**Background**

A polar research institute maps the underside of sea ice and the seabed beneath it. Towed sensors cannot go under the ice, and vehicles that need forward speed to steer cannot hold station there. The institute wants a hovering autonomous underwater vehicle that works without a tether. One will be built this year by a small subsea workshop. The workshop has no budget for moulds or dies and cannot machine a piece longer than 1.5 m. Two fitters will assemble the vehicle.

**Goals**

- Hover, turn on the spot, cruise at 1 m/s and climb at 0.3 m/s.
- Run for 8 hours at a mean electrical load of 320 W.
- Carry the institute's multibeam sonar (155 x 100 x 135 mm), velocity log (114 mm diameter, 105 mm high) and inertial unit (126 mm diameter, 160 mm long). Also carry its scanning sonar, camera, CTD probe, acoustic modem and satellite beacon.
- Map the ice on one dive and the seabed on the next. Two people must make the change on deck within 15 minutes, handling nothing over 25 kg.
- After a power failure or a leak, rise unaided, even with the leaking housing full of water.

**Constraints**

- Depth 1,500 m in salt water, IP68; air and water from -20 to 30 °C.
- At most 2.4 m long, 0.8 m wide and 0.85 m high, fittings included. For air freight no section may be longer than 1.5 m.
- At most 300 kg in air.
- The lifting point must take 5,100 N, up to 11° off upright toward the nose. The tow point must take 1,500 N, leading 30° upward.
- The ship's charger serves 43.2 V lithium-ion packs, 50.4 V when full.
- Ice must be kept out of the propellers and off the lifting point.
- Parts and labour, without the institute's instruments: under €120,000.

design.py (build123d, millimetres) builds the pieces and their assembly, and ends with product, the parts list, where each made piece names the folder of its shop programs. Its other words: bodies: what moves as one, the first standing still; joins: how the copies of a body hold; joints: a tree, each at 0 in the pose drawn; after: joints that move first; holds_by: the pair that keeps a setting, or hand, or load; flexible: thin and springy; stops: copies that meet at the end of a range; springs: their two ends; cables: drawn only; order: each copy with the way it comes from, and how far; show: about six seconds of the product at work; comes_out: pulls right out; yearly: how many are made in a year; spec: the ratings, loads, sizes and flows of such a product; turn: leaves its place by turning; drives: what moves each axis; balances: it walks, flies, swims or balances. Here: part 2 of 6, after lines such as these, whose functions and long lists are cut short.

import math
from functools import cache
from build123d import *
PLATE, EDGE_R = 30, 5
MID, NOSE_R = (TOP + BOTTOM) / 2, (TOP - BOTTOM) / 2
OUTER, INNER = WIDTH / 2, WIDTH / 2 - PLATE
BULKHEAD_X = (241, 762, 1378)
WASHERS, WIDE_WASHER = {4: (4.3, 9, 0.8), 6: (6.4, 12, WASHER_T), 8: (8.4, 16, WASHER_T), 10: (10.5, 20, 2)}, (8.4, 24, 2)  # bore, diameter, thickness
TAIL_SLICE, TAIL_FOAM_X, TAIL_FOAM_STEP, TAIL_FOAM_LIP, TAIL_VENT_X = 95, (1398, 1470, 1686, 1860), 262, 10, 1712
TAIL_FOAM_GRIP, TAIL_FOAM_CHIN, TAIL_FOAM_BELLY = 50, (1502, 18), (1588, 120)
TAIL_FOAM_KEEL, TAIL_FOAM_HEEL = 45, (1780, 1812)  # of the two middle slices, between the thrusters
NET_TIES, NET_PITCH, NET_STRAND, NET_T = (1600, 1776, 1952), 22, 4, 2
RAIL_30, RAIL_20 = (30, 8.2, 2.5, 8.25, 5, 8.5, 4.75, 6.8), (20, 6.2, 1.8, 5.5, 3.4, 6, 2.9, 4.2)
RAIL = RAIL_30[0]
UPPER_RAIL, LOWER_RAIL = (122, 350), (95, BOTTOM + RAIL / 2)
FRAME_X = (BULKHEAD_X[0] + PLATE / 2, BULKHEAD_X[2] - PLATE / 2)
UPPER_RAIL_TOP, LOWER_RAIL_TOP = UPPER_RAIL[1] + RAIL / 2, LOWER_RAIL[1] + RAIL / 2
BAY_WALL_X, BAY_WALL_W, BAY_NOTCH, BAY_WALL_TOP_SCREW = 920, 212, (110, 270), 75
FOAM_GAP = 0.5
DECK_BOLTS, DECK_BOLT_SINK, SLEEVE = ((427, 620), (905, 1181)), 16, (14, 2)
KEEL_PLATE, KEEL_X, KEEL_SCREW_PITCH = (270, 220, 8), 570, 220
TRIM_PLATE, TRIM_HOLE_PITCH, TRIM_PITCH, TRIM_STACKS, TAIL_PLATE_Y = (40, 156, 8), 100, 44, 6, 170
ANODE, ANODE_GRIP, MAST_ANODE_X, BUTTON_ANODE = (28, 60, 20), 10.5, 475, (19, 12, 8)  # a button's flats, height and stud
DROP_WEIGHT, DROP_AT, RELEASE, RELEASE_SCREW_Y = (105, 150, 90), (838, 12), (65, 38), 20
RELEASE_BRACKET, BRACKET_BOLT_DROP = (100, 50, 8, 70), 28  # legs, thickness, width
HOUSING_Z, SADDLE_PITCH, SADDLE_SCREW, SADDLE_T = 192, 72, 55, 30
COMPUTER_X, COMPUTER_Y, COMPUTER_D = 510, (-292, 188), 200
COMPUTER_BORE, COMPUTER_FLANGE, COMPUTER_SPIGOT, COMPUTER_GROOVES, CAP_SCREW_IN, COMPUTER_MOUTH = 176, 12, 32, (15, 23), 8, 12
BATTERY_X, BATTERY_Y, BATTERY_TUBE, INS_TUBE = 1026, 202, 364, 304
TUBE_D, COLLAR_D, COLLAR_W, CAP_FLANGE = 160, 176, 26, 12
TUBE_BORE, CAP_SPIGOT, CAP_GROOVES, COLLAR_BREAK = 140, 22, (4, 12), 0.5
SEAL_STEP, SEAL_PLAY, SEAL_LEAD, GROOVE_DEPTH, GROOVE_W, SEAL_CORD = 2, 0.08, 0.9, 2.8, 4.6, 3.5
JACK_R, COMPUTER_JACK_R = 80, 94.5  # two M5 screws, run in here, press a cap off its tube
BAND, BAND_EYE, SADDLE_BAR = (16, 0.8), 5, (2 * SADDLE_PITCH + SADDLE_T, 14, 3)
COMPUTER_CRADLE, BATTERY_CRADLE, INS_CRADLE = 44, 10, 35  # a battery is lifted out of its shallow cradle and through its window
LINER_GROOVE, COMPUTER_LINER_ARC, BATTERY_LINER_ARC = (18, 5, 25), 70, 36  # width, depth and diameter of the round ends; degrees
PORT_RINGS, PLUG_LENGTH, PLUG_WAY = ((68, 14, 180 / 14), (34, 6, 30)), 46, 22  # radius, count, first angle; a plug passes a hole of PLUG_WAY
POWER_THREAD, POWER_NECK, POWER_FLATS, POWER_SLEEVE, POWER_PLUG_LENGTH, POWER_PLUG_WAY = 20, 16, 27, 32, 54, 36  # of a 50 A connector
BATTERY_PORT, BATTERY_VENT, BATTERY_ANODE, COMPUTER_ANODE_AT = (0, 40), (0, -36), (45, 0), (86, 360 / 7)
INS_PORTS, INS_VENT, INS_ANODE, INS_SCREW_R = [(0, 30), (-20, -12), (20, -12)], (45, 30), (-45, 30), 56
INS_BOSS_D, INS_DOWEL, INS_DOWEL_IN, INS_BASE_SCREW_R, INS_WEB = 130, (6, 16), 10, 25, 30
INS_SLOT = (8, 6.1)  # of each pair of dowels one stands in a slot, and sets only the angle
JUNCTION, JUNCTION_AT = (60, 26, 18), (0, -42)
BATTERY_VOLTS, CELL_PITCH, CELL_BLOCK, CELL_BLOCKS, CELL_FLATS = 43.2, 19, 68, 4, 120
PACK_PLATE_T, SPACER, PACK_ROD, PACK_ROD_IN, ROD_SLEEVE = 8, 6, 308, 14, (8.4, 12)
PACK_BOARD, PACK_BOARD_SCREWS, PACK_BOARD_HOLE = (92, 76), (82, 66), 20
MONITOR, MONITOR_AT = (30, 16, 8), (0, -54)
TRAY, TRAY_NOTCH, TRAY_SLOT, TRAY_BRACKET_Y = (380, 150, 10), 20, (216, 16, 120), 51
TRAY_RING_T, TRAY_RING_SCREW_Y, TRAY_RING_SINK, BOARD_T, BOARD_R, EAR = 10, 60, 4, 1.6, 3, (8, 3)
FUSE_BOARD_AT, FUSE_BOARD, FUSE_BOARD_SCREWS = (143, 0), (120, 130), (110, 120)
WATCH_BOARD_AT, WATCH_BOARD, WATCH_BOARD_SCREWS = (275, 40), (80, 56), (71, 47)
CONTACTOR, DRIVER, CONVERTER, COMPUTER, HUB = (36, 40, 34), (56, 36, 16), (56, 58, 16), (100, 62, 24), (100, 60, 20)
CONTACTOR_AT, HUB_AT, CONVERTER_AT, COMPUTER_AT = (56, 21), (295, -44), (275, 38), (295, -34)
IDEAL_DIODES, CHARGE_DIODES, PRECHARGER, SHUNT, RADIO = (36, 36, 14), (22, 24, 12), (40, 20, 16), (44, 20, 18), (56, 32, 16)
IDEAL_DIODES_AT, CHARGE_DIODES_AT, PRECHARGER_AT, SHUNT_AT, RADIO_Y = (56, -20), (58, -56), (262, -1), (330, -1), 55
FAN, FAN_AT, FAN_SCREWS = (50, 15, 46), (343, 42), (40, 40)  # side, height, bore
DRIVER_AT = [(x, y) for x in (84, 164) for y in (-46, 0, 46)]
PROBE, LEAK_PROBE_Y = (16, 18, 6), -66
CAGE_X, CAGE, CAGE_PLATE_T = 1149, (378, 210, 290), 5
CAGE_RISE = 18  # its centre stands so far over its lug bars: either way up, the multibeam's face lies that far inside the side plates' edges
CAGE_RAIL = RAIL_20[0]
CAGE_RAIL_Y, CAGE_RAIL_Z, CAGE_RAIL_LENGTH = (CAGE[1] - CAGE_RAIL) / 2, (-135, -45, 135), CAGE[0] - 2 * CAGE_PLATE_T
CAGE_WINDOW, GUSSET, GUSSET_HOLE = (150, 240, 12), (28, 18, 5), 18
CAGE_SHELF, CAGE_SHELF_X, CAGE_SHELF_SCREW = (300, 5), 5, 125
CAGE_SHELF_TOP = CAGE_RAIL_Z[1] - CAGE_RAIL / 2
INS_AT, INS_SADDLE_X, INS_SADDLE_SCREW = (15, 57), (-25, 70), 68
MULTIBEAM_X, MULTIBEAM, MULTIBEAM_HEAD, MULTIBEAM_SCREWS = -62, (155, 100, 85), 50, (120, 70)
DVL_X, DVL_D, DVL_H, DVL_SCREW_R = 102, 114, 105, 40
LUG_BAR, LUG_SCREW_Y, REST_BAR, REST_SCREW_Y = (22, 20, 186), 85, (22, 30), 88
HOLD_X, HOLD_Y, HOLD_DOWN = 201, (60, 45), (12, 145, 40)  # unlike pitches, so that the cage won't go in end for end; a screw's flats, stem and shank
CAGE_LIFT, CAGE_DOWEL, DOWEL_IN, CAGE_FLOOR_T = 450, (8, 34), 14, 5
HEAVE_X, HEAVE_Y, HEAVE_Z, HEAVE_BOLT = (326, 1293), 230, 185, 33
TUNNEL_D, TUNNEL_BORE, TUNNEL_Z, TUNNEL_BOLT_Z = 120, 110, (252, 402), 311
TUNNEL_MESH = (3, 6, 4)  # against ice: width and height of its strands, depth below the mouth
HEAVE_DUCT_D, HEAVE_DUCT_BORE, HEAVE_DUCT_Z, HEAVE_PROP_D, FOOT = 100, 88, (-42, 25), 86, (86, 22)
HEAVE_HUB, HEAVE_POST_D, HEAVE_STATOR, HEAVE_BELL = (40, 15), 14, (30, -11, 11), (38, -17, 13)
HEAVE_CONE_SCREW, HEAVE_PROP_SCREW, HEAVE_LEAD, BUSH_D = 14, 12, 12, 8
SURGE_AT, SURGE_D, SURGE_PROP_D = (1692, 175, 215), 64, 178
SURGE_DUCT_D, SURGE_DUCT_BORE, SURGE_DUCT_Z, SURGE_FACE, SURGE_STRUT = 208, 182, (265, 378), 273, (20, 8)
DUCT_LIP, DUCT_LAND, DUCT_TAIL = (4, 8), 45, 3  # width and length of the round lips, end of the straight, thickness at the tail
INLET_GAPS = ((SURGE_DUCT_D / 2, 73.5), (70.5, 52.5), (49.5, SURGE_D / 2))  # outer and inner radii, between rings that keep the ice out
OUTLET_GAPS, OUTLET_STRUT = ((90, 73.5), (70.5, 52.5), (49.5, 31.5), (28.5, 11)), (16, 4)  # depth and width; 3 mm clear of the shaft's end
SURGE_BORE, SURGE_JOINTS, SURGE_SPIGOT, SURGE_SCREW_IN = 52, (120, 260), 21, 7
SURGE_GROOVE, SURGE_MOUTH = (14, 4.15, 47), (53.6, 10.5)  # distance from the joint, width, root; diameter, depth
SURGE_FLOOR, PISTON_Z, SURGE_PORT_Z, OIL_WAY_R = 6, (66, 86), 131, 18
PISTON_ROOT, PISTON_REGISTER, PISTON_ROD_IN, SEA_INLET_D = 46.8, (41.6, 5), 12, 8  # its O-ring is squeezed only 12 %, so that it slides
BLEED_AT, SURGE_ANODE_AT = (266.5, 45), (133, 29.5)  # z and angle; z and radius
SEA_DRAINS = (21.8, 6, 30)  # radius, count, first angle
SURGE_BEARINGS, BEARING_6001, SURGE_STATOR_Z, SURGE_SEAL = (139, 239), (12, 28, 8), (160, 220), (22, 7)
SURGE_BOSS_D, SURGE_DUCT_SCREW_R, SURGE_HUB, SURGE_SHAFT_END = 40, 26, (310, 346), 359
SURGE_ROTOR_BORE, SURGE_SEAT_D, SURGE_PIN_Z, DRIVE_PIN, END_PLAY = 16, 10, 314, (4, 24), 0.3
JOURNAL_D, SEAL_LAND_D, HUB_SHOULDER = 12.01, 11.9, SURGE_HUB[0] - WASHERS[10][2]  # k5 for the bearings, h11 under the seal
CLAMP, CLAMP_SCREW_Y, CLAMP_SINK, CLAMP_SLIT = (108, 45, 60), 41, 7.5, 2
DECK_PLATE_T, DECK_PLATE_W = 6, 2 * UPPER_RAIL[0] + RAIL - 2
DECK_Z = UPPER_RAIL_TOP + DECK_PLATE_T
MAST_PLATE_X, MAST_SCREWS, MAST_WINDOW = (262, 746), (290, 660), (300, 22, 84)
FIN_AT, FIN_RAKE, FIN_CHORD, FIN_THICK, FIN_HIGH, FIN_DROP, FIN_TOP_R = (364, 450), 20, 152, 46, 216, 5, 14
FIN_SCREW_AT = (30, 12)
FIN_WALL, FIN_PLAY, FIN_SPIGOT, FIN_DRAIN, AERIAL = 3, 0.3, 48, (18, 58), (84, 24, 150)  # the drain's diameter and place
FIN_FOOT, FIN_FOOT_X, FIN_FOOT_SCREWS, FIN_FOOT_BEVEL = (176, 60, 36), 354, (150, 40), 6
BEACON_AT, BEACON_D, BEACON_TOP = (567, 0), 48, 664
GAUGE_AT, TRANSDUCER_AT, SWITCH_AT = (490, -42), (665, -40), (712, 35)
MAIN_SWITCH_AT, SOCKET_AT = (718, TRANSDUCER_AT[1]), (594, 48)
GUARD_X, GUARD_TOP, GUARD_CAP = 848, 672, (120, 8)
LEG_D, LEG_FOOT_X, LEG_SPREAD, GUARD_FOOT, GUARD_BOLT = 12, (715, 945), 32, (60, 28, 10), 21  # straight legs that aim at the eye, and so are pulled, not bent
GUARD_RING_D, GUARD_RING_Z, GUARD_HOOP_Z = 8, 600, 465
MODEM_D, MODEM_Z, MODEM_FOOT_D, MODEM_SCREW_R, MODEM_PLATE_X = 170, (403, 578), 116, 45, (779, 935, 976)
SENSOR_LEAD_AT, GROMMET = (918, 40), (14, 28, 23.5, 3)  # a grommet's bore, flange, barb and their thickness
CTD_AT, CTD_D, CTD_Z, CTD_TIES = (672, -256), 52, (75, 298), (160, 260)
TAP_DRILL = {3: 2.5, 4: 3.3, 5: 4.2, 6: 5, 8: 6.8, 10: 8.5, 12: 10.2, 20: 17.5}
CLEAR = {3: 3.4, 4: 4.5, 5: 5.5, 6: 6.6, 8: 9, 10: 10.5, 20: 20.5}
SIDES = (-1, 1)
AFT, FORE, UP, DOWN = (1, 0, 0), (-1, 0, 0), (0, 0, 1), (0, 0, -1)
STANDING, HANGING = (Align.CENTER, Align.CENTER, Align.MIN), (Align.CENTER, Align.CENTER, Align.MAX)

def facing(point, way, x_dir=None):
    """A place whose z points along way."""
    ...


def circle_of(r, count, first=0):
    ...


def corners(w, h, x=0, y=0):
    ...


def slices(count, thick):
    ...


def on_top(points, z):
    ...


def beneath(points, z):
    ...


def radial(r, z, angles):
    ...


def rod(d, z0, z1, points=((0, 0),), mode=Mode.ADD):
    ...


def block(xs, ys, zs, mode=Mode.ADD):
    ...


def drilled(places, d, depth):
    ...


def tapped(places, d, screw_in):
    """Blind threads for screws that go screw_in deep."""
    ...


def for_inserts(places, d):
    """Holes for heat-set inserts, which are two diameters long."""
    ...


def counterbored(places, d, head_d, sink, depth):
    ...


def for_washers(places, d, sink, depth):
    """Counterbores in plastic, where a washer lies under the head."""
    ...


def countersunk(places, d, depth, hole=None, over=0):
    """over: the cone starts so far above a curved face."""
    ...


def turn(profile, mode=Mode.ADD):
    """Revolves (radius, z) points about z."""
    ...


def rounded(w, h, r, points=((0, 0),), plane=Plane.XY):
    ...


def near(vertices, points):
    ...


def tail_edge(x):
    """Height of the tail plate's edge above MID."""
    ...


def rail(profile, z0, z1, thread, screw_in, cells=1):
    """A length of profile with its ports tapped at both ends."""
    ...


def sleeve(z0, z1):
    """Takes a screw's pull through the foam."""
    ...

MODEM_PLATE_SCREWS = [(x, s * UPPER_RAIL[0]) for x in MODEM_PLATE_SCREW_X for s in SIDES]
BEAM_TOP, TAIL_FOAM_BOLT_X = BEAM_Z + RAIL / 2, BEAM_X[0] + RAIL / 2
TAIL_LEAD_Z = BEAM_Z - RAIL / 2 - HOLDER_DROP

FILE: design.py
def tail_foam(middle):
    """One slice. The middle ones reach further down between the beams, and aft over the rear one."""
    front, brow, step, rear = TAIL_FOAM_X
    crest, (throat, chin), (navel, belly) = MID + tail_edge(brow) - 1, TAIL_FOAM_CHIN, TAIL_FOAM_BELLY
    belly, under = (TAIL_FOAM_KEEL, BEAM_TOP + FOAM_GAP) if middle else (belly, TAIL_FOAM_STEP)
    heel = list(zip(TAIL_FOAM_HEEL, (under, TAIL_FOAM_STEP))) if middle else []
    with BuildPart() as foam:
        with BuildSketch() as outline:
            Polygon((front, chin), (throat, chin), (throat, BEAM_TOP), (navel, BEAM_TOP), (navel, belly), (step, belly), (step, under), *heel,
                    (rear, TAIL_FOAM_STEP), (rear, TAIL_FOAM_STEP + TAIL_FOAM_LIP), (brow, crest), (front, crest), align=None)
            fillet(near(outline.vertices(), [(throat, BEAM_TOP), (navel, BEAM_TOP), (step, under), *heel[1:]]), 11)
        extrude(amount=TAIL_SLICE / 2, both=True)
        well = [facing((TAIL_FOAM_BOLT_X, crest, 0), (0, 1, 0))]
        drilled(well, WIDE_WASHER[1] + 1, crest - BEAM_TOP - TAIL_FOAM_GRIP)
        drilled(well, SLEEVE[0] + 0.5, crest - BEAM_TOP)
        drilled([facing((TAIL_VENT_X, crest, 0), (0, 1, 0))], WIDE_WASHER[1] + 1, crest - under)  # lets the air out from under the lip
        drilled([facing((throat, TAIL_LEAD_Z, 0), AFT)], PLUG_WAY, throat - front)
    return foam.part


@cache
def make_tail_foam():
    return tail_foam(False)


@cache
def make_middle_tail_foam():
    return tail_foam(True)


@cache
def make_tail_sleeve():
    return sleeve(0, TAIL_FOAM_GRIP)


KEEL_HOLES, TRIM_HOLES = corners(KEEL_SCREW_PITCH, 2 * LOWER_RAIL[0]), circle_of(TRIM_HOLE_PITCH / 2, 2, 90)


@cache
def make_keel_plate():
    """Lies on the lower rails. The trim plates hang under it in the open keel, where they are changed from below."""
    length, w, t = KEEL_PLATE
    with BuildPart() as plate:
        extrude(rounded(length, w, 6), t)
        drilled(on_top(KEEL_HOLES, t), CLEAR[8], t)
        drilled(on_top([(x, y) for x in slices(TRIM_STACKS, TRIM_PITCH) for _, y in TRIM_HOLES], t), 8, t)
    return plate.part


@cache
def make_drop_weight():
    with BuildPart() as weight:
        Box(*DROP_WEIGHT, align=STANDING)
    return weight.part


RELEASE_REACH = BAY_WALL_X - PLATE / 2 - DROP_AT[0]


@cache
def make_release_bracket():
    """An angle on the bay wall: x runs forward from the wall, y down from its top."""
    reach, drop, t, w = RELEASE_BRACKET
    with BuildPart() as angle:
        with BuildSketch():
            Polygon((0, 0), (reach, 0), (reach, t), (t, t), (t, drop), (0, drop), align=None)
        extrude(amount=w / 2, both=True)
        drilled([facing((t, BRACKET_BOLT_DROP, s * RELEASE_SCREW_Y), AFT) for s in SIDES], CLEAR[8], t)
        drilled([facing((RELEASE_REACH, t, s * RELEASE_SCREW_Y), (0, 1, 0)) for s in SIDES], CLEAR[6], t)
    return angle.part


# ======== Pressure housings: along z, a cap's flange stands on z = 0

def seal_bore(bore, length, depth, mouth=0):
    """(radius, z) of a tube's inside from its end at z = length inward: lead-in, seal bore, step. A wider mouth lets the O-rings pass screw holes uncut."""
    r = (bore + SEAL_STEP) / 2
    rim = [(r + SEAL_LEAD + 0.4, length), (r + SEAL_LEAD, length - 0.4)] if mouth else []
    return rim + [(r + SEAL_LEAD, length - mouth), (r, length - mouth - 2.5), (r, length - depth - 1), (bore / 2, length - depth - 3)]


def tube_profile(length):
    half, r, collar = length / 2, TUBE_D / 2, COLLAR_D / 2
    end = [(r, half - COLLAR_W), (collar - COLLAR_BREAK, half - COLLAR_W), (collar, half - COLLAR_W + COLLAR_BREAK), (collar, half - COLLAR_BREAK), (collar - COLLAR_BREAK, half)] + seal_bore(TUBE_BORE, half, CAP_SPIGOT)
    return end + [(r, -z) for r, z in reversed(end)]


def cap_profile(d, bore, flange, spigot, mouth):
    r = (bore + SEAL_STEP - SEAL_PLAY) / 2
    land = [(r + SEAL_LEAD - 0.05, 1 - mouth), (r + SEAL_LEAD - 0.05, 0)] if mouth else []
    return [(0, -spigot), (r - 1, -spigot), (r, 1 - spigot), (r, -mouth), *land, (d / 2 - 0.5, 0), (d / 2, 0.5), (d / 2, flange - 1.5), (d / 2 - 1.5, flange), (0, flange)]


def groove_root(bore):
    return bore + SEAL_STEP - 2 * GROOVE_DEPTH


def groove(root, z, width):
    turn([(root / 2, z), (root, z), (root, z - width), (root / 2, z - width)], Mode.SUBTRACT)


def cap(d, bore, flange, spigot, mouth, grooves, jack_r, ports=(), vent=None, anodes=(), power_ports=()):
    """A flat cap with two O-ring grooves, two jacking threads, connector ports M12, power ports M20 and a vent port M10.
    Where cap and tube meet, both are left bare, so that an anode guards the whole housing."""
    turn(cap_profile(d, bore, flange, spigot, mouth))
    drilled(on_top(circle_of(jack_r, 2), flange), 5, flange)
    if anodes:
        tapped(on_top(anodes, flange), 5, BUTTON_ANODE[2])
    for depth in grooves:
        groove(groove_root(bore), -depth, GROOVE_W)
    for points, thread, depth in ((ports, 12, 16), (power_ports, POWER_THREAD, POWER_NECK + 4), ([vent] if vent else [], 10, 16)):
        if points:
            drilled(on_top(points, flange), thread, depth)
            drilled(on_top(points, flange), TAP_DRILL[thread], flange + spigot)


SMALL_CAP = (COLLAR_D, TUBE_BORE, CAP_FLANGE, CAP_SPIGOT, 0, CAP_GROOVES, JACK_R)
LARGE_CAP = (COMPUTER_D, COMPUTER_BORE, COMPUTER_FLANGE, COMPUTER_SPIGOT, COMPUTER_MOUTH, COMPUTER_GROOVES, COMPUTER_JACK_R)
COMPUTER_TUBE = COMPUTER_Y[1] - COMPUTER_Y[0] - 2 * COMPUTER_FLANGE
HEAVE_NAMES = [f"{end} {side} heave" for end in ("front", "rear") for side in ("port", "starboard")]
SURGE_NAMES = ["port surge", "starboard surge"]
BATTERY_NAMES = ["port battery", "starboard battery"]
POWER_PORTS = [*BATTERY_NAMES, "deck socket"]
PORTS = dict(zip(["modem", "scanner", "gauge", "aerial", "transponder", "stop", "release", "main switch", *HEAVE_NAMES, *SURGE_NAMES,
                  "port battery", "sensor unit", "starboard battery", "CTD", "deck socket", "camera"], [p for ring in PORT_RINGS for p in circle_of(*ring)]))
COMPUTER_ANODES = circle_of(COMPUTER_ANODE_AT[0], 2, COMPUTER_ANODE_AT[1])
INS_BOSS = CAGE_RAIL_LENGTH / 2 - INS_AT[0] - INS_TUBE / 2 - CAP_FLANGE
INS_DOWELS, INS_BASE_SCREWS = circle_of(INS_SCREW_R, 2), circle_of(INS_BASE_SCREW_R, 2)
CAP_SCREW_ANGLES = (0, 120, 240)


@cache
def make_battery_tube():
    with BuildPart() as tube:
        turn(tube_profile(BATTERY_TUBE))
    return tube.part


@cache
def make_ins_tube():
    with BuildPart() as tube:
        turn(tube_profile(INS_TUBE))
    return tube.part


@cache
def make_blind_cap():
    with BuildPart() as lid:
        cap(*SMALL_CAP)
        tapped(beneath([(0, 0)], -CAP_SPIGOT), 8, PACK_ROD_IN)
    return lid.part


@cache
def make_ins_base():
    """Dowelled to the inertial unit inside and to the cage outside, it keeps the unit true to log and sonar."""
    with BuildPart() as lid:
        cap(*SMALL_CAP)
        rod(INS_BOSS_D, CAP_FLANGE, CAP_FLANGE + INS_BOSS)
        drilled(beneath(INS_DOWELS, -CAP_SPIGOT) + on_top(INS_DOWELS, CAP_FLANGE + INS_BOSS), INS_DOWEL[0], INS_DOWEL_IN)
        tapped(beneath(circle_of(INS_SCREW_R, 3, 90), -CAP_SPIGOT), 5, 10)
        tapped(on_top(INS_BASE_SCREWS, CAP_FLANGE + INS_BOSS), 5, 11)
    return lid.part


def ears(size, at=(0, 0)):
    return [(at[0] + s * (size[0] + EAR[0]) / 2, at[1]) for s in SIDES]


@cache
def make_battery_cap():
    with BuildPart() as lid:
        cap(*SMALL_CAP, [], BATTERY_VENT, [BATTERY_ANODE], [BATTERY_PORT])
        tapped(beneath(ears(MONITOR, MONITOR_AT), -CAP_SPIGOT), 3, 5)
    return lid.part


@cache
def make_ins_cap():
    with BuildPart() as lid:
        cap(*SMALL_CAP, INS_PORTS, INS_VENT, [INS_ANODE])
        tapped(beneath(ears(JUNCTION, JUNCTION_AT), -CAP_SPIGOT), 3, 5)
    return lid.part


def computer_tube_profile():
    half, r = COMPUTER_TUBE / 2, COMPUTER_D / 2
    end = [(r, half - 0.5), (r - 0.5, half)] + seal_bore(COMPUTER_BORE, half, COMPUTER_SPIGOT, COMPUTER_MOUTH)
    return end + [(r, -z) for r, z in reversed(end)]


@cache
def make_computer_tube():
    with BuildPart() as tube:
        turn(computer_tube_profile())
        for s in SIDES:
            countersunk(radial(COMPUTER_D / 2, s * (COMPUTER_TUBE / 2 - CAP_SCREW_IN), CAP_SCREW_ANGLES), 5, 14)
    return tube.part


def computer_cap(*fittings):
    cap(*LARGE_CAP, *fittings)
    tapped(radial((COMPUTER_BORE + SEAL_STEP) / 2 + SEAL_LEAD, -CAP_SCREW_IN, CAP_SCREW_ANGLES), 5, 10)


@cache
def make_plain_cap():
    with BuildPart() as lid:
        computer_cap()
    return lid.part


@cache
def make_connector_cap():
    with BuildPart() as lid:
        computer_cap([p for name, p in PORTS.items() if name not in POWER_PORTS], (0, 0), COMPUTER_ANODES, [PORTS[name] for name in POWER_PORTS])
        tapped(beneath([(s * TRAY_BRACKET_Y, TRAY[2] / 2 + GUSSET_HOLE) for s in SIDES], -COMPUTER_SPIGOT), 5, 11)
    return lid.part


def saddle(d, height, cradle, screw, thread, screw_in, bevel=0, lined=0):
    """lined: the arc of a groove for a rubber liner. The band draws the tube down on the lands beside it; as the sea squeezes the tube, the liner follows, and keeps the band taut."""
    wide, deep, end = LINER_GROOVE
    with BuildPart() as seat:
        block((-d / 2, d / 2), (-height, cradle - d / 2), (-SADDLE_T / 2, SADDLE_T / 2))
        if bevel:
            chamfer(seat.edges().filter_by(Axis.Z).group_by(Axis.Y)[-1], bevel)
        rod(d, -SADDLE_T, SADDLE_T, mode=Mode.SUBTRACT)
        if lined:
            with BuildSketch():
                with BuildLine(mode=Mode.PRIVATE) as way:
                    CenterArc((0, 0), (d - end) / 2 + deep, -90 - lined / 2, lined)
                SlotArc(way.edge(), end)
            extrude(amount=wide / 2, both=True, mode=Mode.SUBTRACT)
        tapped([facing((s * screw, -height, 0), (0, -1, 0)) for s in SIDES], thread, screw_in)
        tapped([facing((s * d / 2, -d / 2 - BAND_EYE, 0), (s, 0, 0)) for s in SIDES], 5, 19.2)
    return seat.part


@cache
def make_computer_saddle():
    return saddle(COMPUTER_D, HOUSING_Z - LOWER_RAIL_TOP, COMPUTER_CRADLE, SADDLE_PITCH, 8, 19, lined=COMPUTER_LINER_ARC)


@cache
def make_battery_saddle():
    return saddle(TUBE_D, HOUSING_Z - LOWER_RAIL_TOP, BATTERY_CRADLE, SADDLE_SCREW, 8, 19, lined=BATTERY_LINER_ARC)


@cache
def make_ins_saddle():
    return saddle(TUBE_D, INS_AT[1] - CAGE_SHELF_TOP, INS_CRADLE, INS_SADDLE_SCREW, 5, 11, 9)


SADDLE_BAR_HOLES = [(s * SADDLE_PITCH, 0) for s in SIDES]


@cache
def make_saddle_bar():
    """Ties a battery's two saddles together, over the eyes of its bands."""
    with BuildPart() as bar:
        extrude(rounded(*SADDLE_BAR[:2], 3), SADDLE_BAR[2])
        drilled(on_top(SADDLE_BAR_HOLES, SADDLE_BAR[2]), CLEAR[5], SADDLE_BAR[2])
    return bar.part


# ======== Inside the housings

def cell_outline():
    with BuildSketch() as outline:
        RegularPolygon(CELL_FLATS / 2, 6, major_radius=False)
        fillet(outline.vertices(), 10)
    return outline.sketch


@cache
def make_pack_plate():
    """Clamps the cell blocks, steadies them in the bore, and carries the pack board."""
    with BuildPart() as plate:
        with BuildSketch():
            RegularPolygon(CELL_FLATS / 2 + 1, 6, major_radius=False)
            Circle((TUBE_BORE - 1) / 2, mode=Mode.INTERSECT)
        extrude(amount=PACK_PLATE_T)
        drilled(on_top(corners(*PACK_BOARD_SCREWS), PACK_PLATE_T), 3, PACK_PLATE_T)
        drilled([Pos(0, 0, PACK_PLATE_T)], CLEAR[8], PACK_PLATE_T)
    return plate.part


def board(size, screws, centre_hole=0):
    with BuildPart() as pcb:
        extrude(rounded(*size, BOARD_R), BOARD_T)
        drilled(on_top(corners(*screws), BOARD_T), 3.2, BOARD_T)
        if centre_hole:
            drilled([Pos(0, 0, BOARD_T)], centre_hole, BOARD_T)
    return pcb.part


@cache
def make_pack_board():
    return board(PACK_BOARD, PACK_BOARD_SCREWS, PACK_BOARD_HOLE)


@cache
def make_fuse_board():
    return board(FUSE_BOARD, FUSE_BOARD_SCREWS)


@cache
def make_watchdog_board():
    return board(WATCH_BOARD, WATCH_BOARD_SCREWS)


ON_TRAY = [p for unit in ((CONTACTOR, CONTACTOR_AT), (HUB, HUB_AT), (IDEAL_DIODES, IDEAL_DIODES_AT), (CHARGE_DIODES, CHARGE_DIODES_AT), (PRECHARGER, PRECHARGER_AT), (SHUNT, SHUNT_AT)) for p in ears(*unit)]
UNDER_TRAY = [p for at in DRIVER_AT for p in ears(DRIVER, at)] + ears(CONVERTER, CONVERTER_AT) + ears(COMPUTER, COMPUTER_AT)
BOARD_HOLES = corners(*FUSE_BOARD_SCREWS, *FUSE_BOARD_AT) + corners(*WATCH_BOARD_SCREWS, *WATCH_BOARD_AT)
FAN_HOLES, BOARD_Z = corners(*FAN_SCREWS, *FAN_AT), TRAY[2] + SPACER


@cache
def make_tray():
    """The underside is z = 0. Its end is bedded on the connector cap in thermal paste, and leads the heat to the sea; the fan takes the rest to the tube.
    Together they make about 0.35 K/W: 16 K in cruise, 32 K at full thrust."""
    length, width, t = TRAY
    with BuildPart() as tray:
        extrude(rounded(length, width, 3, [(length / 2, 0)]), t)
        extrude(rounded(TRAY_NOTCH, TRAY_NOTCH, 5), t, mode=Mode.SUBTRACT)  # clears the vent
        extrude(rounded(TRAY_SLOT[1], TRAY_SLOT[2], 6, [(TRAY_SLOT[0], 0)]), t, mode=Mode.SUBTRACT)
        drilled(on_top([FAN_AT], t), FAN[2], t)
        drilled(on_top(ON_TRAY + UNDER_TRAY + BOARD_HOLES + FAN_HOLES, t), 3, t)
        drilled(on_top([(GUSSET_HOLE, s * TRAY_BRACKET_Y) for s in SIDES], t), 5, t)
        tapped([facing((length, s * TRAY_RING_SCREW_Y, t / 2), AFT) for s in SIDES], 4, 10)
    return tray.part


@cache
def make_tray_ring():
    """Steadies the tray's free end in the bore."""
    with BuildPart() as ring:
        rod(COMPUTER_BORE - 1, 0, TRAY_RING_T)
        rod(70, 0, TRAY_RING_T, mode=Mode.SUBTRACT)
        counterbored(on_top(circle_of(TRAY_RING_SCREW_Y, 2), TRAY_RING_T), 4, 8, TRAY_RING_SINK, TRAY_RING_T)
        drilled(on_top(ears(PROBE, (0, LEAK_PROBE_Y)) + ears(RADIO, (0, RADIO_Y)), TRAY_RING_T), 3, TRAY_RING_T)
    return ring.part


# ======== Sensor unit

CAGE_RAILS = [(s * CAGE_RAIL_Y, z) for z in CAGE_RAIL_Z for s in SIDES]
GUSSET_SEATS = [(y, z + up * CAGE_RAIL / 2, up) for (y, z), up in zip(CAGE_RAILS, (1, 1, 1, 1, -1, -1))]
CAGE_SHELF_HOLES = corners(2 * CAGE_SHELF_SCREW, 2 * CAGE_RAIL_Y, CAGE_SHELF_X)
INS_SADDLE_HOLES = [(x, s * INS_SADDLE_SCREW) for x in INS_SADDLE_X for s in SIDES]
SONAR_HOLES = corners(*MULTIBEAM_SCREWS, MULTIBEAM_X) + [(DVL_X + u, v) for u, v in circle_of(DVL_SCREW_R, 3)]


LUG_SCREWS, INS_BASE_AT = [(s * LUG_SCREW_Y, -CAGE_RISE) for s in SIDES], Pos(0, INS_AT[1])


def cage_plate(web):
    """The rear one has a web across its window, for the INS base."""
    w, h, r = CAGE_WINDOW
    spans = ((-h / 2, INS_AT[1] - INS_WEB / 2), (INS_AT[1] + INS_WEB / 2, h / 2)) if web else ((-h / 2, h / 2),)
    with BuildPart() as plate:
        extrude(rounded(*CAGE[1:], 2), CAGE_PLATE_T)
        for low, high in spans:
            extrude(rounded(w, high - low, r, [(0, (low + high) / 2)]), CAGE_PLATE_T, mode=Mode.SUBTRACT)
        countersunk(on_top(CAGE_RAILS, CAGE_PLATE_T), 5, CAGE_PLATE_T)
        drilled(on_top([(y, z + up * GUSSET_HOLE) for y, z, up in GUSSET_SEATS], CAGE_PLATE_T), 5, CAGE_PLATE_T)
        countersunk(beneath(LUG_SCREWS, 0), 5, CAGE_PLATE_T)
        drilled(on_top(circle_of((CAGE[2] + h) / 4, 2, 90), CAGE_PLATE_T), 8, CAGE_PLATE_T)  # for a lifting sling
        if web:
            hole, slot = (INS_BASE_AT * Pos(*p) for p in INS_DOWELS)
            drilled([hole * Pos(0, 0, CAGE_PLATE_T)], INS_DOWEL[0], CAGE_PLATE_T)
            with BuildSketch():
                with Locations(slot):
                    SlotOverall(*INS_SLOT)
            extrude(amount=CAGE_PLATE_T, mode=Mode.SUBTRACT)
            countersunk([INS_BASE_AT * p for p in on_top(INS_BASE_SCREWS, CAGE_PLATE_T)], 5, CAGE_PLATE_T)
    return plate.part


@cache
def make_cage_plate():
    return cage_plate(False)


@cache
def make_rear_cage_plate():
    return cage_plate(True)


@cache
def make_cage_rail():
    with BuildPart() as bar:
        rail(RAIL_20, -CAGE_RAIL_LENGTH / 2, CAGE_RAIL_LENGTH / 2, 5, 11)
    return bar.part


@cache
def make_cage_shelf():
    length, t = CAGE_SHELF
    with BuildPart() as shelf:
        extrude(rounded(length, CAGE[1], 4, [(CAGE_SHELF_X, 0)]), t)
        drilled(on_top(CAGE_SHELF_HOLES + INS_SADDLE_HOLES, t), CLEAR[5], t)
        countersunk(on_top(SONAR_HOLES, t), 5, t)
    return shelf.part


@cache
def make_cage_floor():
    """Lies in the lower rails' slots and steadies the velocity log."""
    with BuildPart() as floor:
        extrude(rounded(CAGE_RAIL_LENGTH - 2 * DVL_X - 1, 2 * CAGE_RAIL_Y - CAGE_RAIL + 8, 3), CAGE_FLOOR_T / 2, both=True)
        rod(DVL_D + 1, -CAGE_FLOOR_T, CAGE_FLOOR_T, mode=Mode.SUBTRACT)
    return floor.part


def lug_bar(hold_y):
    """Its two holes take a dowel or a screw alike, so that the cage fits either way up."""
    w, h, length = LUG_BAR
    with BuildPart() as bar:
        block((0, w), (-length / 2, length / 2), (-h / 2, h / 2))
        drilled(on_top([(HOLD_X - CAGE[0] / 2, s * hold_y) for s in SIDES], h / 2), 8.5, h)
        tapped([facing((0, s * LUG_SCREW_Y, 0), FORE) for s in SIDES], 5, 11)
    return bar.part


@cache
def make_lug_bar():
    return lug_bar(HOLD_Y[0])


@cache
def make_rear_lug_bar():
    return lug_bar(HOLD_Y[1])


REST_HOLE, HOLD_IN = FRAME_X[1] - CAGE_X - HOLD_X, HOLD_DOWN[2] - LUG_BAR[1]


def cage_rest(hold_y):
    w, h = REST_BAR
    with BuildPart() as bar:
        block((0, w), (-CAGE[1] / 2, CAGE[1] / 2), (-h / 2, h / 2))
        drilled([facing((w, s * REST_SCREW_Y, 0), AFT) for s in SIDES], 8, w)
        drilled([Pos(REST_HOLE, hold_y, h / 2)], CAGE_DOWEL[0], DOWEL_IN)
        tapped([Pos(REST_HOLE, -hold_y, h / 2)], 8, HOLD_IN)
    return bar.part


@cache
def make_cage_rest():
    return cage_rest(HOLD_Y[0])


@cache
def make_rear_cage_rest():
    return cage_rest(HOLD_Y[1])


@cache
def make_hold_down_screw():
    """Its hexagon stem reaches the deck, where it is undone and drawn out by hand."""
    across, stem, length = HOLD_DOWN
    with BuildPart() as screw:
        hexagon(across, 0, stem)
        turn(shank(8, length) + [(4, 0), (0, 0)])
    return screw.part


@cache
def make_ctd_holder():
    reach = BULKHEAD_X[1] - PLATE / 2 - CTD_AT[0]
    with BuildPart() as holder:
        block((CTD_D / 3, reach), (-CTD_D / 2, CTD_D / 2), (-10, 10))
        rod(CTD_D, -10, 10, mode=Mode.SUBTRACT)
        drilled([facing((CTD_D / 2 + 12, CTD_D / 2, 0), (0, 1, 0))], 8, CTD_D)
        tapped([facing((reach, 0, 0), AFT)], 6, 12)
    return holder.part


# ======== Thrusters

BLADE = [(0.4, 0.7, 1), (0.68, 0.95, 0.8), (0.85, 0.9, 0.62), (0.975, 0.5, 0.5)]  # shares of radius, chord and thickness


def blades(d, root, z, pitch, chord, thick, hand):
    """Three blades of constant pitch; hand 1 is right-handed. root: radius and share of the chord inside the hub."""
    stations = [(*root, 1.2)] + [(r * d / 2, wide, full) for r, wide, full in BLADE if r * d / 2 > root[0] + 6]
    for angle in (0, 120, 240):
        sections = []
        for r, wide, full in stations:
            with BuildSketch(Plane.YZ.offset(r)) as section:
                with Locations((0, z)):
                    Ellipse(chord * wide / 2, thick * full / 2, rotation=hand * math.degrees(math.atan2(pitch, 2 * math.pi * r)))
            sections.append(Rot(0, 0, angle) * section.sketch.face())
        loft(sections)


FOOT_INSERTS = [facing((k * HEAVE_BOLT, INNER - HEAVE_Y, 0), (0, 1, 0)) for k in (-1, 0, 1)]
CONE_SCREWS = [(s * HEAVE_CONE_SCREW, 0) for s in SIDES]


def foot(reach, inside_d):
    """The pad by which a duct or tunnel is screwed to the side plate, toward +y."""
    block((-FOOT[0] / 2, FOOT[0] / 2), (0, reach), (-FOOT[1] / 2, FOOT[1] / 2))
    rod(inside_d, -FOOT[1], FOOT[1], mode=Mode.SUBTRACT)


def lead_slot(z0, z1):
    """Open to the side: the stator's lead is laid in, with its plug on."""
    with BuildSketch(Plane.XY.offset(z0)) as slot:
        with Locations((0, -HEAVE_LEAD - 5)):
            SlotCenterToCenter(10, 6, rotation=90)
    extrude(slot.sketch, z1 - z0, mode=Mode.SUBTRACT)


@cache
def make_tunnel():
    z0, z1 = (z - TUNNEL_BOLT_Z for z in TUNNEL_Z)
    with BuildPart() as tunnel:
        foot(INNER - HEAVE_Y, TUNNEL_D - 2)
        with BuildSketch(Plane.XZ) as wall:
            Polygon((TUNNEL_BORE / 2, z1), (TUNNEL_D / 2, z1), (TUNNEL_D / 2, -FOOT[1]), (HEAVE_DUCT_D / 2 + 2, z0), (HEAVE_DUCT_D / 2 - 2, z0), (TUNNEL_BORE / 2, -FOOT[1]), align=None)
            fillet(wall.vertices().group_by(Axis.Y)[-1], 2)
        revolve(axis=Axis.Z)
        strand, high, sink = TUNNEL_MESH
        with BuildSketch(Plane.XY.offset(z1 - sink - high)):
            Circle((TUNNEL_BORE + TUNNEL_D) / 4)
            with GridLocations(NET_PITCH, NET_PITCH, 5, 5):
                Rectangle(NET_PITCH - strand, NET_PITCH - strand, mode=Mode.SUBTRACT)
        extrude(amount=high, dir=UP)
        for_inserts(FOOT_INSERTS[::2], 6)
    return tunnel.part

@cache
def make_heave_duct():
    """Duct, struts, hub and stator post in one."""
    z0, z1 = HEAVE_DUCT_Z
    hub_d, hub_z = HEAVE_HUB
    with BuildPart() as duct:
        foot(INNER - HEAVE_Y, HEAVE_DUCT_BORE + 2)
        with BuildSketch(Plane.XZ) as wall:
            Polygon((HEAVE_DUCT_BORE / 2, z1), (HEAVE_DUCT_D / 2, z1), (HEAVE_DUCT_D / 2, -FOOT[1] * 0.7), (HEAVE_DUCT_BORE / 2 + 2, z0), (HEAVE_DUCT_BORE / 2, z0), align=None)
            fillet(wall.vertices().group_by(Axis.Y)[-1], 2.5)
        revolve(axis=Axis.Z)
        with Locations((0, 0, hub_z)), PolarLocations(HEAVE_DUCT_BORE / 4 + 1, 3, 90):
            Box(HEAVE_DUCT_BORE / 2 + 1, 4, z1 - hub_z - 2, align=STANDING)
        rod(hub_d, hub_z, z1)
        rod(HEAVE_POST_D + 3, HEAVE_STATOR[2], hub_z)
        rod(HEAVE_POST_D - 0.3, HEAVE_STATOR[1], HEAVE_STATOR[2])
        drilled([Pos(0, 0, z1)], BUSH_D, z1 - HEAVE_STATOR[1])
        lead_slot(hub_z, z1)
        drilled(on_top(CONE_SCREWS, z1), 4, z1 - hub_z)
        for_inserts(FOOT_INSERTS, 6)
    return duct.part


@cache
def make_heave_cone():
    with BuildPart() as cone:
        with BuildSketch(Plane.XZ):
            Ellipse(HEAVE_HUB[0] / 2, 22)
            Rectangle(HEAVE_HUB[0], HEAVE_HUB[0], align=Align.MIN, mode=Mode.INTERSECT)
        revolve(axis=Axis.Z)
        rod(15, 0, 13, mode=Mode.SUBTRACT)
        rod(3, 0, 22, mode=Mode.SUBTRACT)  # drain
        lead_slot(0, 22)
        counterbored(on_top(CONE_SCREWS, 22), 3, 6.2, 18, 22)
    return cone.part


def heave_propeller(hand):
    bell_d, z0, z1 = HEAVE_BELL
    with BuildPart() as propeller:
        turn([(0, z0 - 12), (9, z0 - 12), (bell_d / 2 + 2.5, z0 - 5), (bell_d / 2 + 2.5, z1 - 4), (0, z1 - 4)])
        blades(HEAVE_PROP_D, (16, 0.65), -10, 78, 32, 3.6, hand)
        rod(bell_d + 0.4, z0, z1, mode=Mode.SUBTRACT)
        counterbored(beneath([(s * HEAVE_PROP_SCREW, 0) for s in SIDES], z0 - 12), 3, 6.2, 8, 12)
    return propeller.part


@cache
def make_right_heave_propeller():
    return heave_propeller(1)


@cache
def make_left_heave_propeller():
    return heave_propeller(-1)


SURGE_SCREW_ANGLES = (90, 210, 330)
SURGE_NOSE = SURGE_FACE + SURGE_STRUT[0]


def surge_mouth(z):
    """(radius, z) round the open end of a thruster tube. It is wider where the screws are, so that the O-ring passes their holes uncut."""
    r, depth = SURGE_MOUTH[0] / 2, SURGE_MOUTH[1]
    return [(SURGE_D / 2, z - 0.5), (SURGE_D / 2 - 0.5, z), (r + 0.4, z), (r, z - 0.4), (r, z - depth), (SURGE_BORE / 2, z - depth - 2.5)]


def surge_spigot(z):
    r, land, step = (SURGE_BORE - 0.06) / 2, (SURGE_MOUTH[0] - 0.1) / 2, z - SURGE_MOUTH[1]
    return [(r - 1, z - SURGE_SPIGOT), (r, z - SURGE_SPIGOT + 1), (r, step), (land, step + 0.8), (land, z), (SURGE_D / 2 - 0.5, z), (SURGE_D / 2, z + 0.5)]


def spigot_features(z):
    groove(SURGE_GROOVE[2], z - SURGE_GROOVE[0], SURGE_GROOVE[1])
    tapped(radial(SURGE_MOUTH[0] / 2, z - SURGE_SCREW_IN, SURGE_SCREW_ANGLES), 4, 6.8)


def compensator_profile():
    return [(SEA_INLET_D / 2, 0), (SURGE_D / 2 - 3, 0), (SURGE_D / 2, 3), *surge_mouth(SURGE_JOINTS[0]), (SURGE_BORE / 2, SURGE_FLOOR), (SEA_INLET_D / 2, SURGE_FLOOR)]


@cache
def make_compensator():
    """The sea comes in at the front, and helps the spring to press the piston on the oil, by 0.5 to 0.7 bar.
    Thin insulating oil is pumped in at the check valve, with the tail up and the bleed screw open until no air comes;
    then on, against the spring, until the piston's rod is flush with the front. That leaves 28 ml in reserve.
    A ring of holes, level with the bore, lets the sea out of the spring's room on deck, and fresh water in to rinse it."""
    with BuildPart() as tube:
        turn(compensator_profile())
        drilled(beneath(circle_of(*SEA_DRAINS), 0), SEA_INLET_D, SURGE_FLOOR)
        countersunk(radial(SURGE_D / 2, SURGE_JOINTS[0] - SURGE_SCREW_IN, SURGE_SCREW_ANGLES), 4, 8)
    return tube.part


def piston_profile():
    """The register at its back centres the spring."""
    r, high, (d, long) = SURGE_BORE / 2 - 0.15, PISTON_Z[1] - PISTON_Z[0], PISTON_REGISTER
    return [(0, -long), (d / 2 - 1, -long), (d / 2, 1 - long), (d / 2, 0), (r - 1, 0), (r, 1), (r, high - 1), (r - 1, high), (0, high)]


PISTON_ROD, PISTON_STROKE = PISTON_Z[0] - PISTON_REGISTER[1] + PISTON_ROD_IN, SURGE_JOINTS[0] - SURGE_SPIGOT - PISTON_Z[1]
PISTON_GROOVE_Z = (PISTON_Z[1] - PISTON_Z[0] + SURGE_GROOVE[1]) / 2


@cache
def make_piston():
    with BuildPart() as piston:
        turn(piston_profile())
        groove(PISTON_ROOT, PISTON_GROOVE_Z, SURGE_GROOVE[1])
        tapped(beneath([(0, 0)], -PISTON_REGISTER[1]), 5, PISTON_ROD_IN)
    return piston.part


PISTON_SPRING = {"wire": 3.5, "outer": 49, "active_coils": 5, "free_length": 112, "fitted_length": PISTON_Z[0] - SURGE_FLOOR}


@cache
def make_piston_spring():
    with BuildPart() as spring:
        rod(PISTON_SPRING["outer"], 0, PISTON_SPRING["fitted_length"])
        rod(PISTON_SPRING["outer"] - 2 * PISTON_SPRING["wire"], 0, PISTON_SPRING["fitted_length"], mode=Mode.SUBTRACT)
    return spring.part


def motor_housing_profile():
    front, rear = SURGE_JOINTS
    seat, r, wide = SURGE_BEARINGS[0] - END_PLAY, BEARING_6001[1] / 2, BEARING_6001[2] + END_PLAY
    inside = [(SURGE_BORE / 2, SURGE_STATOR_Z[0]), (SURGE_BORE / 2 - 2, SURGE_STATOR_Z[0]), (SURGE_BORE / 2 - 2, seat + wide), (r + 0.5, seat + wide), (r, seat + wide - 0.5), (r, seat), (r - 2, seat), (r - 2, seat - 3), (0, seat - 3)]
    return [(0, front - SURGE_SPIGOT), *surge_spigot(front), *surge_mouth(rear), *inside]


SURGE_PORT_R = SURGE_D / 2 - 1.5
SURGE_ANODES, BLEED = radial(SURGE_ANODE_AT[1], SURGE_ANODE_AT[0], (90, 270)), radial(SURGE_D / 2, BLEED_AT[0], BLEED_AT[1:])


@cache
def make_motor_housing():
    start = SURGE_JOINTS[0] - SURGE_SPIGOT
    with BuildPart() as housing:
        turn(motor_housing_profile())
        spigot_features(SURGE_JOINTS[0])
        drilled(beneath([(s * OIL_WAY_R, 0) for s in SIDES], start), 6, SURGE_STATOR_Z[0] - start)
        drilled(radial(SURGE_D / 2, SURGE_PORT_Z, (0, 180)), 17, SURGE_D / 2 - SURGE_PORT_R)
        tapped(radial(SURGE_PORT_R, SURGE_PORT_Z, (0, 180)), 10, 10)
        drilled([seat * Pos(0, 0, 5) for seat in SURGE_ANODES], BUTTON_ANODE[0] + 4, 5)
        tapped(SURGE_ANODES, 5, BUTTON_ANODE[2])
        countersunk(radial(SURGE_D / 2, SURGE_JOINTS[1] - SURGE_SCREW_IN, SURGE_SCREW_ANGLES), 4, 8)
    return housing.part


def end_cap_profile():
    joint, face = SURGE_JOINTS[1], SURGE_FACE
    seat, r = SURGE_BEARINGS[1] + BEARING_6001[2], BEARING_6001[1] / 2
    seal_r, seal_z, boss = SURGE_SEAL[0] / 2, SURGE_NOSE - SURGE_SEAL[1], SURGE_BOSS_D / 2
    outside = [(SURGE_D / 2, face - 0.5), (SURGE_D / 2 - 0.5, face), (boss, face), (boss, SURGE_NOSE - 1), (boss - 1, SURGE_NOSE)]
    inside = [(seal_r + 0.5, SURGE_NOSE), (seal_r, SURGE_NOSE - 1), (seal_r, seal_z), (7, seal_z), (7, seat + 2), (r - 2, seat + 2), (r - 2, seat), (r, seat), (r, joint - SURGE_SPIGOT + 0.5), (r + 0.5, joint - SURGE_SPIGOT)]
    return surge_spigot(joint) + outside + inside


@cache
def make_end_cap():
    with BuildPart() as lid:
        turn(end_cap_profile())
        spigot_features(SURGE_JOINTS[1])
        tapped(on_top(circle_of(SURGE_DUCT_SCREW_R, 4), SURGE_FACE), 4, 6)
        countersunk(BLEED, 4, 14, hole=4)
        drilled(BLEED, TAP_DRILL[4], SURGE_D / 2)
    return lid.part


def surge_shaft_profile():
    journal, land, body, seat = JOURNAL_D / 2, SEAL_LAND_D / 2, (SURGE_ROTOR_BORE - 0.04) / 2, (SURGE_SEAT_D - 0.06) / 2
    (start, rear), wide, thread = SURGE_BEARINGS, BEARING_6001[2], SURGE_HUB[1] - 3
    front = start + wide
    collar = [(body, front), (body, front + 3), (body + 1.5, front + 4.5), (body + 1.5, SURGE_STATOR_Z[0]), (body, SURGE_STATOR_Z[0])]
    return [(0, start), (journal - 0.5, start), (journal, start + 0.5), (journal, front), *collar, (body, rear - 0.5), (body - 0.5, rear), (journal, rear), (journal, rear + wide), (land, rear + wide + 1),
            (land, HUB_SHOULDER - 1), (land - 0.2, HUB_SHOULDER), (seat, HUB_SHOULDER), (seat, thread - 0.5), (seat - 0.5, thread), (4, thread), (4, SURGE_SHAFT_END - 0.8), (3.2, SURGE_SHAFT_END), (0, SURGE_SHAFT_END)]


@cache
def make_surge_shaft():
    with BuildPart() as shaft:
        turn(surge_shaft_profile())
        drilled(radial(SURGE_SEAT_D / 2, SURGE_PIN_Z, [0]), DRIVE_PIN[0], SURGE_SEAT_D)
    return shaft.part


STRUT_ANGLES, STRUT_Z = (45, 135, 225, 315), SURGE_FACE + SURGE_STRUT[0] / 2


def ring_gaps(gaps, strut, z):
    """Cuts a disc into rings and four struts; the outermost gap comes first."""
    with BuildSketch(Plane.XY.offset(z)) as openings:
        for outer, inner in gaps:
            Circle(outer)
            Circle(inner, mode=Mode.SUBTRACT)
        with PolarLocations(0, 2, STRUT_ANGLES[0], 180):
            Rectangle(2 * SURGE_DUCT_D, strut, mode=Mode.SUBTRACT)
        fillet([v for v in openings.vertices() if min(abs(v.X), abs(v.Y)) > 1], 4)
    extrude(openings.sketch, SURGE_STRUT[0], dir=UP, mode=Mode.SUBTRACT)


@cache
def make_surge_duct():
    (z0, z1), (lip, lip_z) = SURGE_DUCT_Z, DUCT_LIP
    r_in, r_out = SURGE_DUCT_BORE / 2, SURGE_DUCT_D / 2
    with BuildPart() as duct:
        with BuildSketch(Plane.XZ):
            with BuildLine():
                Polyline((r_in + DUCT_TAIL, z1), (r_in, z1), (r_in, z0 + lip_z))
                TangentArc((r_in, z0 + lip_z), (r_in + lip, z0), tangent=(0, -1))
                Line((r_in + lip, z0), (r_out - lip, z0))
                TangentArc((r_out, z0 + lip_z), (r_out - lip, z0), tangent=(0, -1))
                Line((r_out, z0 + lip_z), (r_out, z0 + DUCT_LAND))
                TangentArc((r_out, z0 + DUCT_LAND), (r_in + DUCT_TAIL, z1), tangent=(0, 1))
            make_face()
        revolve(axis=Axis.Z)
        rod(2 * r_in + DUCT_TAIL, z1 - OUTLET_STRUT[0], z1)
        ring_gaps(OUTLET_GAPS, OUTLET_STRUT[1], z1 - OUTLET_STRUT[0])
        countersunk(radial(r_out, STRUT_Z, STRUT_ANGLES), 4, r_out - r_in + 1, over=1)
    return duct.part


@cache
def make_duct_spider():
    reach = SURGE_DUCT_BORE / 2 - 0.1
    with BuildPart() as spider:
        rod(2 * reach, SURGE_FACE, SURGE_NOSE)
        rod(SURGE_BOSS_D + 0.4, SURGE_FACE, SURGE_NOSE, mode=Mode.SUBTRACT)
        ring_gaps(INLET_GAPS, SURGE_STRUT[1], SURGE_FACE)
        counterbored(on_top(circle_of(SURGE_DUCT_SCREW_R, 4), SURGE_NOSE), 4, 8, SURGE_STRUT[0] - 6, SURGE_STRUT[0])
        tapped(radial(reach, STRUT_Z, STRUT_ANGLES), 4, 12)
    return spider.part


def surge_propeller(hand):
    z0, z1 = SURGE_HUB
    with BuildPart() as propeller:
        turn([(0, z0 - 14), (SURGE_BOSS_D / 2, z0 - 14), (SURGE_BOSS_D / 2, z1 - 4), (SURGE_BOSS_D / 2 - 4, z1), (0, z1)])
        blades(SURGE_PROP_D, (11, 0.42), (z0 + z1) / 2 - 2, 160, 58, 6, hand)
        rod(SURGE_BOSS_D - 8, z0 - 14, z0, mode=Mode.SUBTRACT)
        rod(SURGE_SEAT_D, z0, z1, mode=Mode.SUBTRACT)
        with Locations((0, 0, z0)):
            Box(DRIVE_PIN[1] + 1, DRIVE_PIN[0] + 0.4, SURGE_PIN_Z - z0 + DRIVE_PIN[0] / 2 + 0.5, align=STANDING, mode=Mode.SUBTRACT)
    return propeller.part


@cache
def make_right_surge_propeller():
    return surge_propeller(1)


@cache
def make_left_surge_propeller():
    return surge_propeller(-1)


@cache
def make_thruster_clamp():
    """Two of its four screws cross the slit and draw it shut."""
    w, h, long = CLAMP
    with BuildPart() as clamp:
        extrude(rounded(w, 2 * h, 3), long / 2, both=True)
        rod(SURGE_D, -long, long, mode=Mode.SUBTRACT)
        block((0, w), (-CLAMP_SLIT / 2, CLAMP_SLIT / 2), (-long, long), Mode.SUBTRACT)
        for_washers([facing((y, h, u), (0, 1, 0)) for y, u in corners(2 * CLAMP_SCREW_Y, RAIL)], 8, CLAMP_SINK, 2 * h)
    return clamp.part

# ======== On deck

FIN_FRAME = Pos(FIN_AT[0], 0, FIN_AT[1]) * Rot(0, FIN_RAKE, 0)
FIN_FOOT_HOLES = corners(*FIN_FOOT_SCREWS, FIN_FOOT_X)
FIN_LEAD_X = FIN_AT[0] - (FIN_AT[1] - DECK_Z) * math.tan(math.radians(FIN_RAKE))
MAST_HOLES = [(x, s * UPPER_RAIL[0]) for x in MAST_SCREWS for s in SIDES]
MAST_ANODE_HOLES = [(MAST_ANODE_X, s * UPPER_RAIL[0]) for s in SIDES]
FIN_DRAIN_X = FIN_LEAD_X + FIN_DRAIN[1] / math.cos(math.radians(FIN_RAKE))
DECK_UNITS = {  # place, radius of the flange's two screws, and the hole that lets the lead's plug through
    "Depth gauge": (Pos(*GAUGE_AT), 31, PLUG_WAY),
    "Transponder": (Pos(*TRANSDUCER_AT) * Rot(0, 0, 90), 31, PLUG_WAY),
    "Stop switch": (Pos(*SWITCH_AT) * Rot(0, 0, 90), 20, PLUG_WAY),
    "Main switch": (Pos(*MAIN_SWITCH_AT) * Rot(0, 0, 90), 20, PLUG_WAY),
    "Deck socket": (Pos(*SOCKET_AT), 26, POWER_PLUG_WAY),
}
FLANGE_SCREWS = [place * Pos(s * r, 0) for place, r, _ in DECK_UNITS.values() for s in SIDES]
GUARD_HOLES = [corners(2 * GUARD_BOLT, 2 * UPPER_RAIL[0], x) for x in LEG_FOOT_X]
MODEM_HOLES = [(GUARD_X + u, v) for u, v in circle_of(MODEM_SCREW_R, 4, 45)]
LEG_ENDS = [(Vector(x, UPPER_RAIL[0], DECK_Z + GUARD_FOOT[2]), Vector(GUARD_X + end * LEG_SPREAD, LEG_SPREAD, GUARD_TOP - GUARD_CAP[1])) for x, end in zip(LEG_FOOT_X, SIDES)]  # to starboard
LEG_LEANS = [(top - low).get_angle(Vector(UP)) for low, top in LEG_ENDS]


def round_legs(z, side):
    """Centre, radius and angle to a rear leg, of the ring that lies at that height outside the legs (side 1) or inside them (-1)."""
    spots = []
    for (low, top), lean in zip(LEG_ENDS, LEG_LEANS):
        outward = Vector(low.X - top.X, low.Y - top.Y).normalized()
        spots.append(low + (top - low) * (z - low.Z) / (top.Z - low.Z) + outward * side * ((LEG_D + GUARD_RING_D) / 2 + 0.1) / math.cos(math.radians(lean)))
    front, rear = spots
    x = (rear.X ** 2 + rear.Y ** 2 - front.X ** 2 - front.Y ** 2) / (2 * (rear.X - front.X))
    return x, math.hypot(rear.X - x, rear.Y), math.degrees(math.atan2(rear.Y, rear.X - x))


GUARD_RING, GUARD_HOOP = round_legs(GUARD_RING_Z, 1), round_legs(GUARD_HOOP_Z, -1)
HOOP_START = round(GUARD_HOOP[2]) - 4


@cache
def make_mast_plate():
    x0, x1 = MAST_PLATE_X
    w, h, y = MAST_WINDOW
    with BuildPart() as plate:
        extrude(rounded(x1 - x0, DECK_PLATE_W, 6, [((x0 + x1) / 2, 0)]), DECK_PLATE_T)
        extrude(rounded(w, h, 8, [(sum(MAST_SCREWS) / 2, s * y) for s in SIDES]), DECK_PLATE_T, mode=Mode.SUBTRACT)
        drilled(on_top(MAST_HOLES + MAST_ANODE_HOLES + GUARD_HOLES[0], DECK_PLATE_T), CLEAR[8], DECK_PLATE_T)
        drilled(on_top(FIN_FOOT_HOLES, DECK_PLATE_T), CLEAR[6], DECK_PLATE_T)
        drilled(on_top([(FIN_LEAD_X, 0), (FIN_DRAIN_X, 0)], DECK_PLATE_T), PLUG_WAY + 4, DECK_PLATE_T)
        drilled(on_top([BEACON_AT], DECK_PLATE_T), 20.5, DECK_PLATE_T)
        for place, _, way in DECK_UNITS.values():
            drilled([place * Pos(0, 0, DECK_PLATE_T)], way, DECK_PLATE_T)
        drilled([place * Pos(0, 0, DECK_PLATE_T) for place in FLANGE_SCREWS], 4, DECK_PLATE_T)
    return plate.part


def fin_section(inset, z):
    with BuildSketch(Plane.XY.offset(z)) as section:
        SlotOverall(FIN_CHORD - 2 * inset, FIN_THICK - 2 * inset)
    return section.sketch


def fin_body(inset):
    """The fin along its rake, with a rounded top."""
    top = Plane(Pos(0, 0, FIN_HIGH / math.cos(math.radians(FIN_RAKE)) - inset) * Rot(0, FIN_DROP - FIN_RAKE, 0))
    with BuildPart() as body:
        extrude(fin_section(inset, -FIN_CHORD), 2 * FIN_CHORD + FIN_HIGH, dir=UP)
        split(bisect_by=top, keep=Keep.BOTTOM)
        fillet(body.faces().sort_by(Axis.Z)[-1].edges(), FIN_TOP_R - inset)
    return body.part


FIN_SEAT = Plane(Rot(0, -FIN_RAKE, 0))
FIN_SCREWS = [Rot(0, -FIN_RAKE, 0) * facing((x + FIN_SCREW_AT[1] * math.tan(math.radians(FIN_RAKE)), y, FIN_SCREW_AT[1]), (0, y, 0)) for x, y in corners(2 * FIN_SCREW_AT[0], FIN_THICK)]
FIN_INSERTS = [p * Pos(0, 0, -FIN_WALL - FIN_PLAY) for p in FIN_SCREWS]


@cache
def make_antenna_fin():
    """A flooded shell over the aerials; the notch in its top lets the air out, and in again as the fin drains through its foot."""
    with BuildPart() as fin:
        add(fin_body(0))
        add(fin_body(FIN_WALL), mode=Mode.SUBTRACT)
        split(bisect_by=FIN_SEAT, keep=Keep.TOP)
        with Locations((FIN_CHORD / 4, 0, FIN_HIGH + 26)):
            Box(14, 2 * FIN_THICK, 30, mode=Mode.SUBTRACT)
        drilled(FIN_SCREWS, CLEAR[4], 6)
    return fin.part


@cache
def make_antenna_foot():
    """Built along the fin's rake; base is its level underside. The drain starts behind the aerial, where the spigot's top is lowest."""
    base = FIN_FRAME.inverse() * Pos(0, 0, DECK_Z)
    with BuildPart() as seat:
        extrude(fin_section(0, -FIN_CHORD), 2 * FIN_CHORD, dir=UP)
        split(bisect_by=FIN_SEAT, keep=Keep.BOTTOM)
        split(bisect_by=Plane(base * Pos(0, 0, FIN_FOOT[2])), keep=Keep.TOP)
        extrude(rounded(*FIN_FOOT[:2], 8, [(FIN_FOOT_X, 0)], Plane(base)), FIN_FOOT[2] - FIN_FOOT_BEVEL)
        extrude(rounded(*FIN_FOOT[:2], 8, [(FIN_FOOT_X, 0)], Plane(base).offset(FIN_FOOT[2] - FIN_FOOT_BEVEL)), FIN_FOOT_BEVEL, taper=45)
        extrude(fin_section(FIN_WALL + FIN_PLAY, -FIN_SPIGOT * 0.6), FIN_SPIGOT * 1.6, dir=UP)
        extrude(rounded(AERIAL[0] + 0.4, AERIAL[1] + 0.4, 4, plane=Plane.XY.offset(FIN_SPIGOT)), -8, mode=Mode.SUBTRACT)
        drilled([Pos(0, 0, FIN_SPIGOT)], PLUG_WAY, FIN_CHORD)
        drilled([Pos(FIN_DRAIN[1], 0, FIN_SPIGOT)], FIN_DRAIN[0], FIN_CHORD)
        for_inserts(FIN_INSERTS, 4)
        for_inserts([base * p for p in beneath(FIN_FOOT_HOLES, 0)], 6)
    return seat.part


@cache
def make_modem_plate():
    """Two ears run on along the rails, under the guard's rear feet."""
    x0, x1, x2 = MODEM_PLATE_X
    with BuildPart() as plate:
        extrude(rounded(x2 - x0, DECK_PLATE_W, 6, [((x0 + x2) / 2, 0)]), DECK_PLATE_T)
        extrude(rounded(2 * (x2 - x1), 2 * UPPER_RAIL[0] - GUARD_FOOT[1], 3, [(x2, 0)]), DECK_PLATE_T, mode=Mode.SUBTRACT)
        drilled(on_top(GUARD_HOLES[1] + MODEM_PLATE_SCREWS + [(BAY_WALL_X, s * BAY_WALL_TOP_SCREW) for s in SIDES], DECK_PLATE_T), CLEAR[8], DECK_PLATE_T)
        drilled(on_top(MODEM_HOLES, DECK_PLATE_T), CLEAR[6], DECK_PLATE_T)
        drilled([Pos(GUARD_X, 0, DECK_PLATE_T)], 30, DECK_PLATE_T)
        drilled(on_top([SENSOR_LEAD_AT], DECK_PLATE_T), PLUG_WAY, DECK_PLATE_T)
    return plate.part


def guard_strip(t):
    with BuildPart() as strip:
        extrude(rounded(*GUARD_FOOT[:2], 6), t)
        drilled(on_top(circle_of(GUARD_BOLT, 2), t), CLEAR[8], t)
    return strip.part
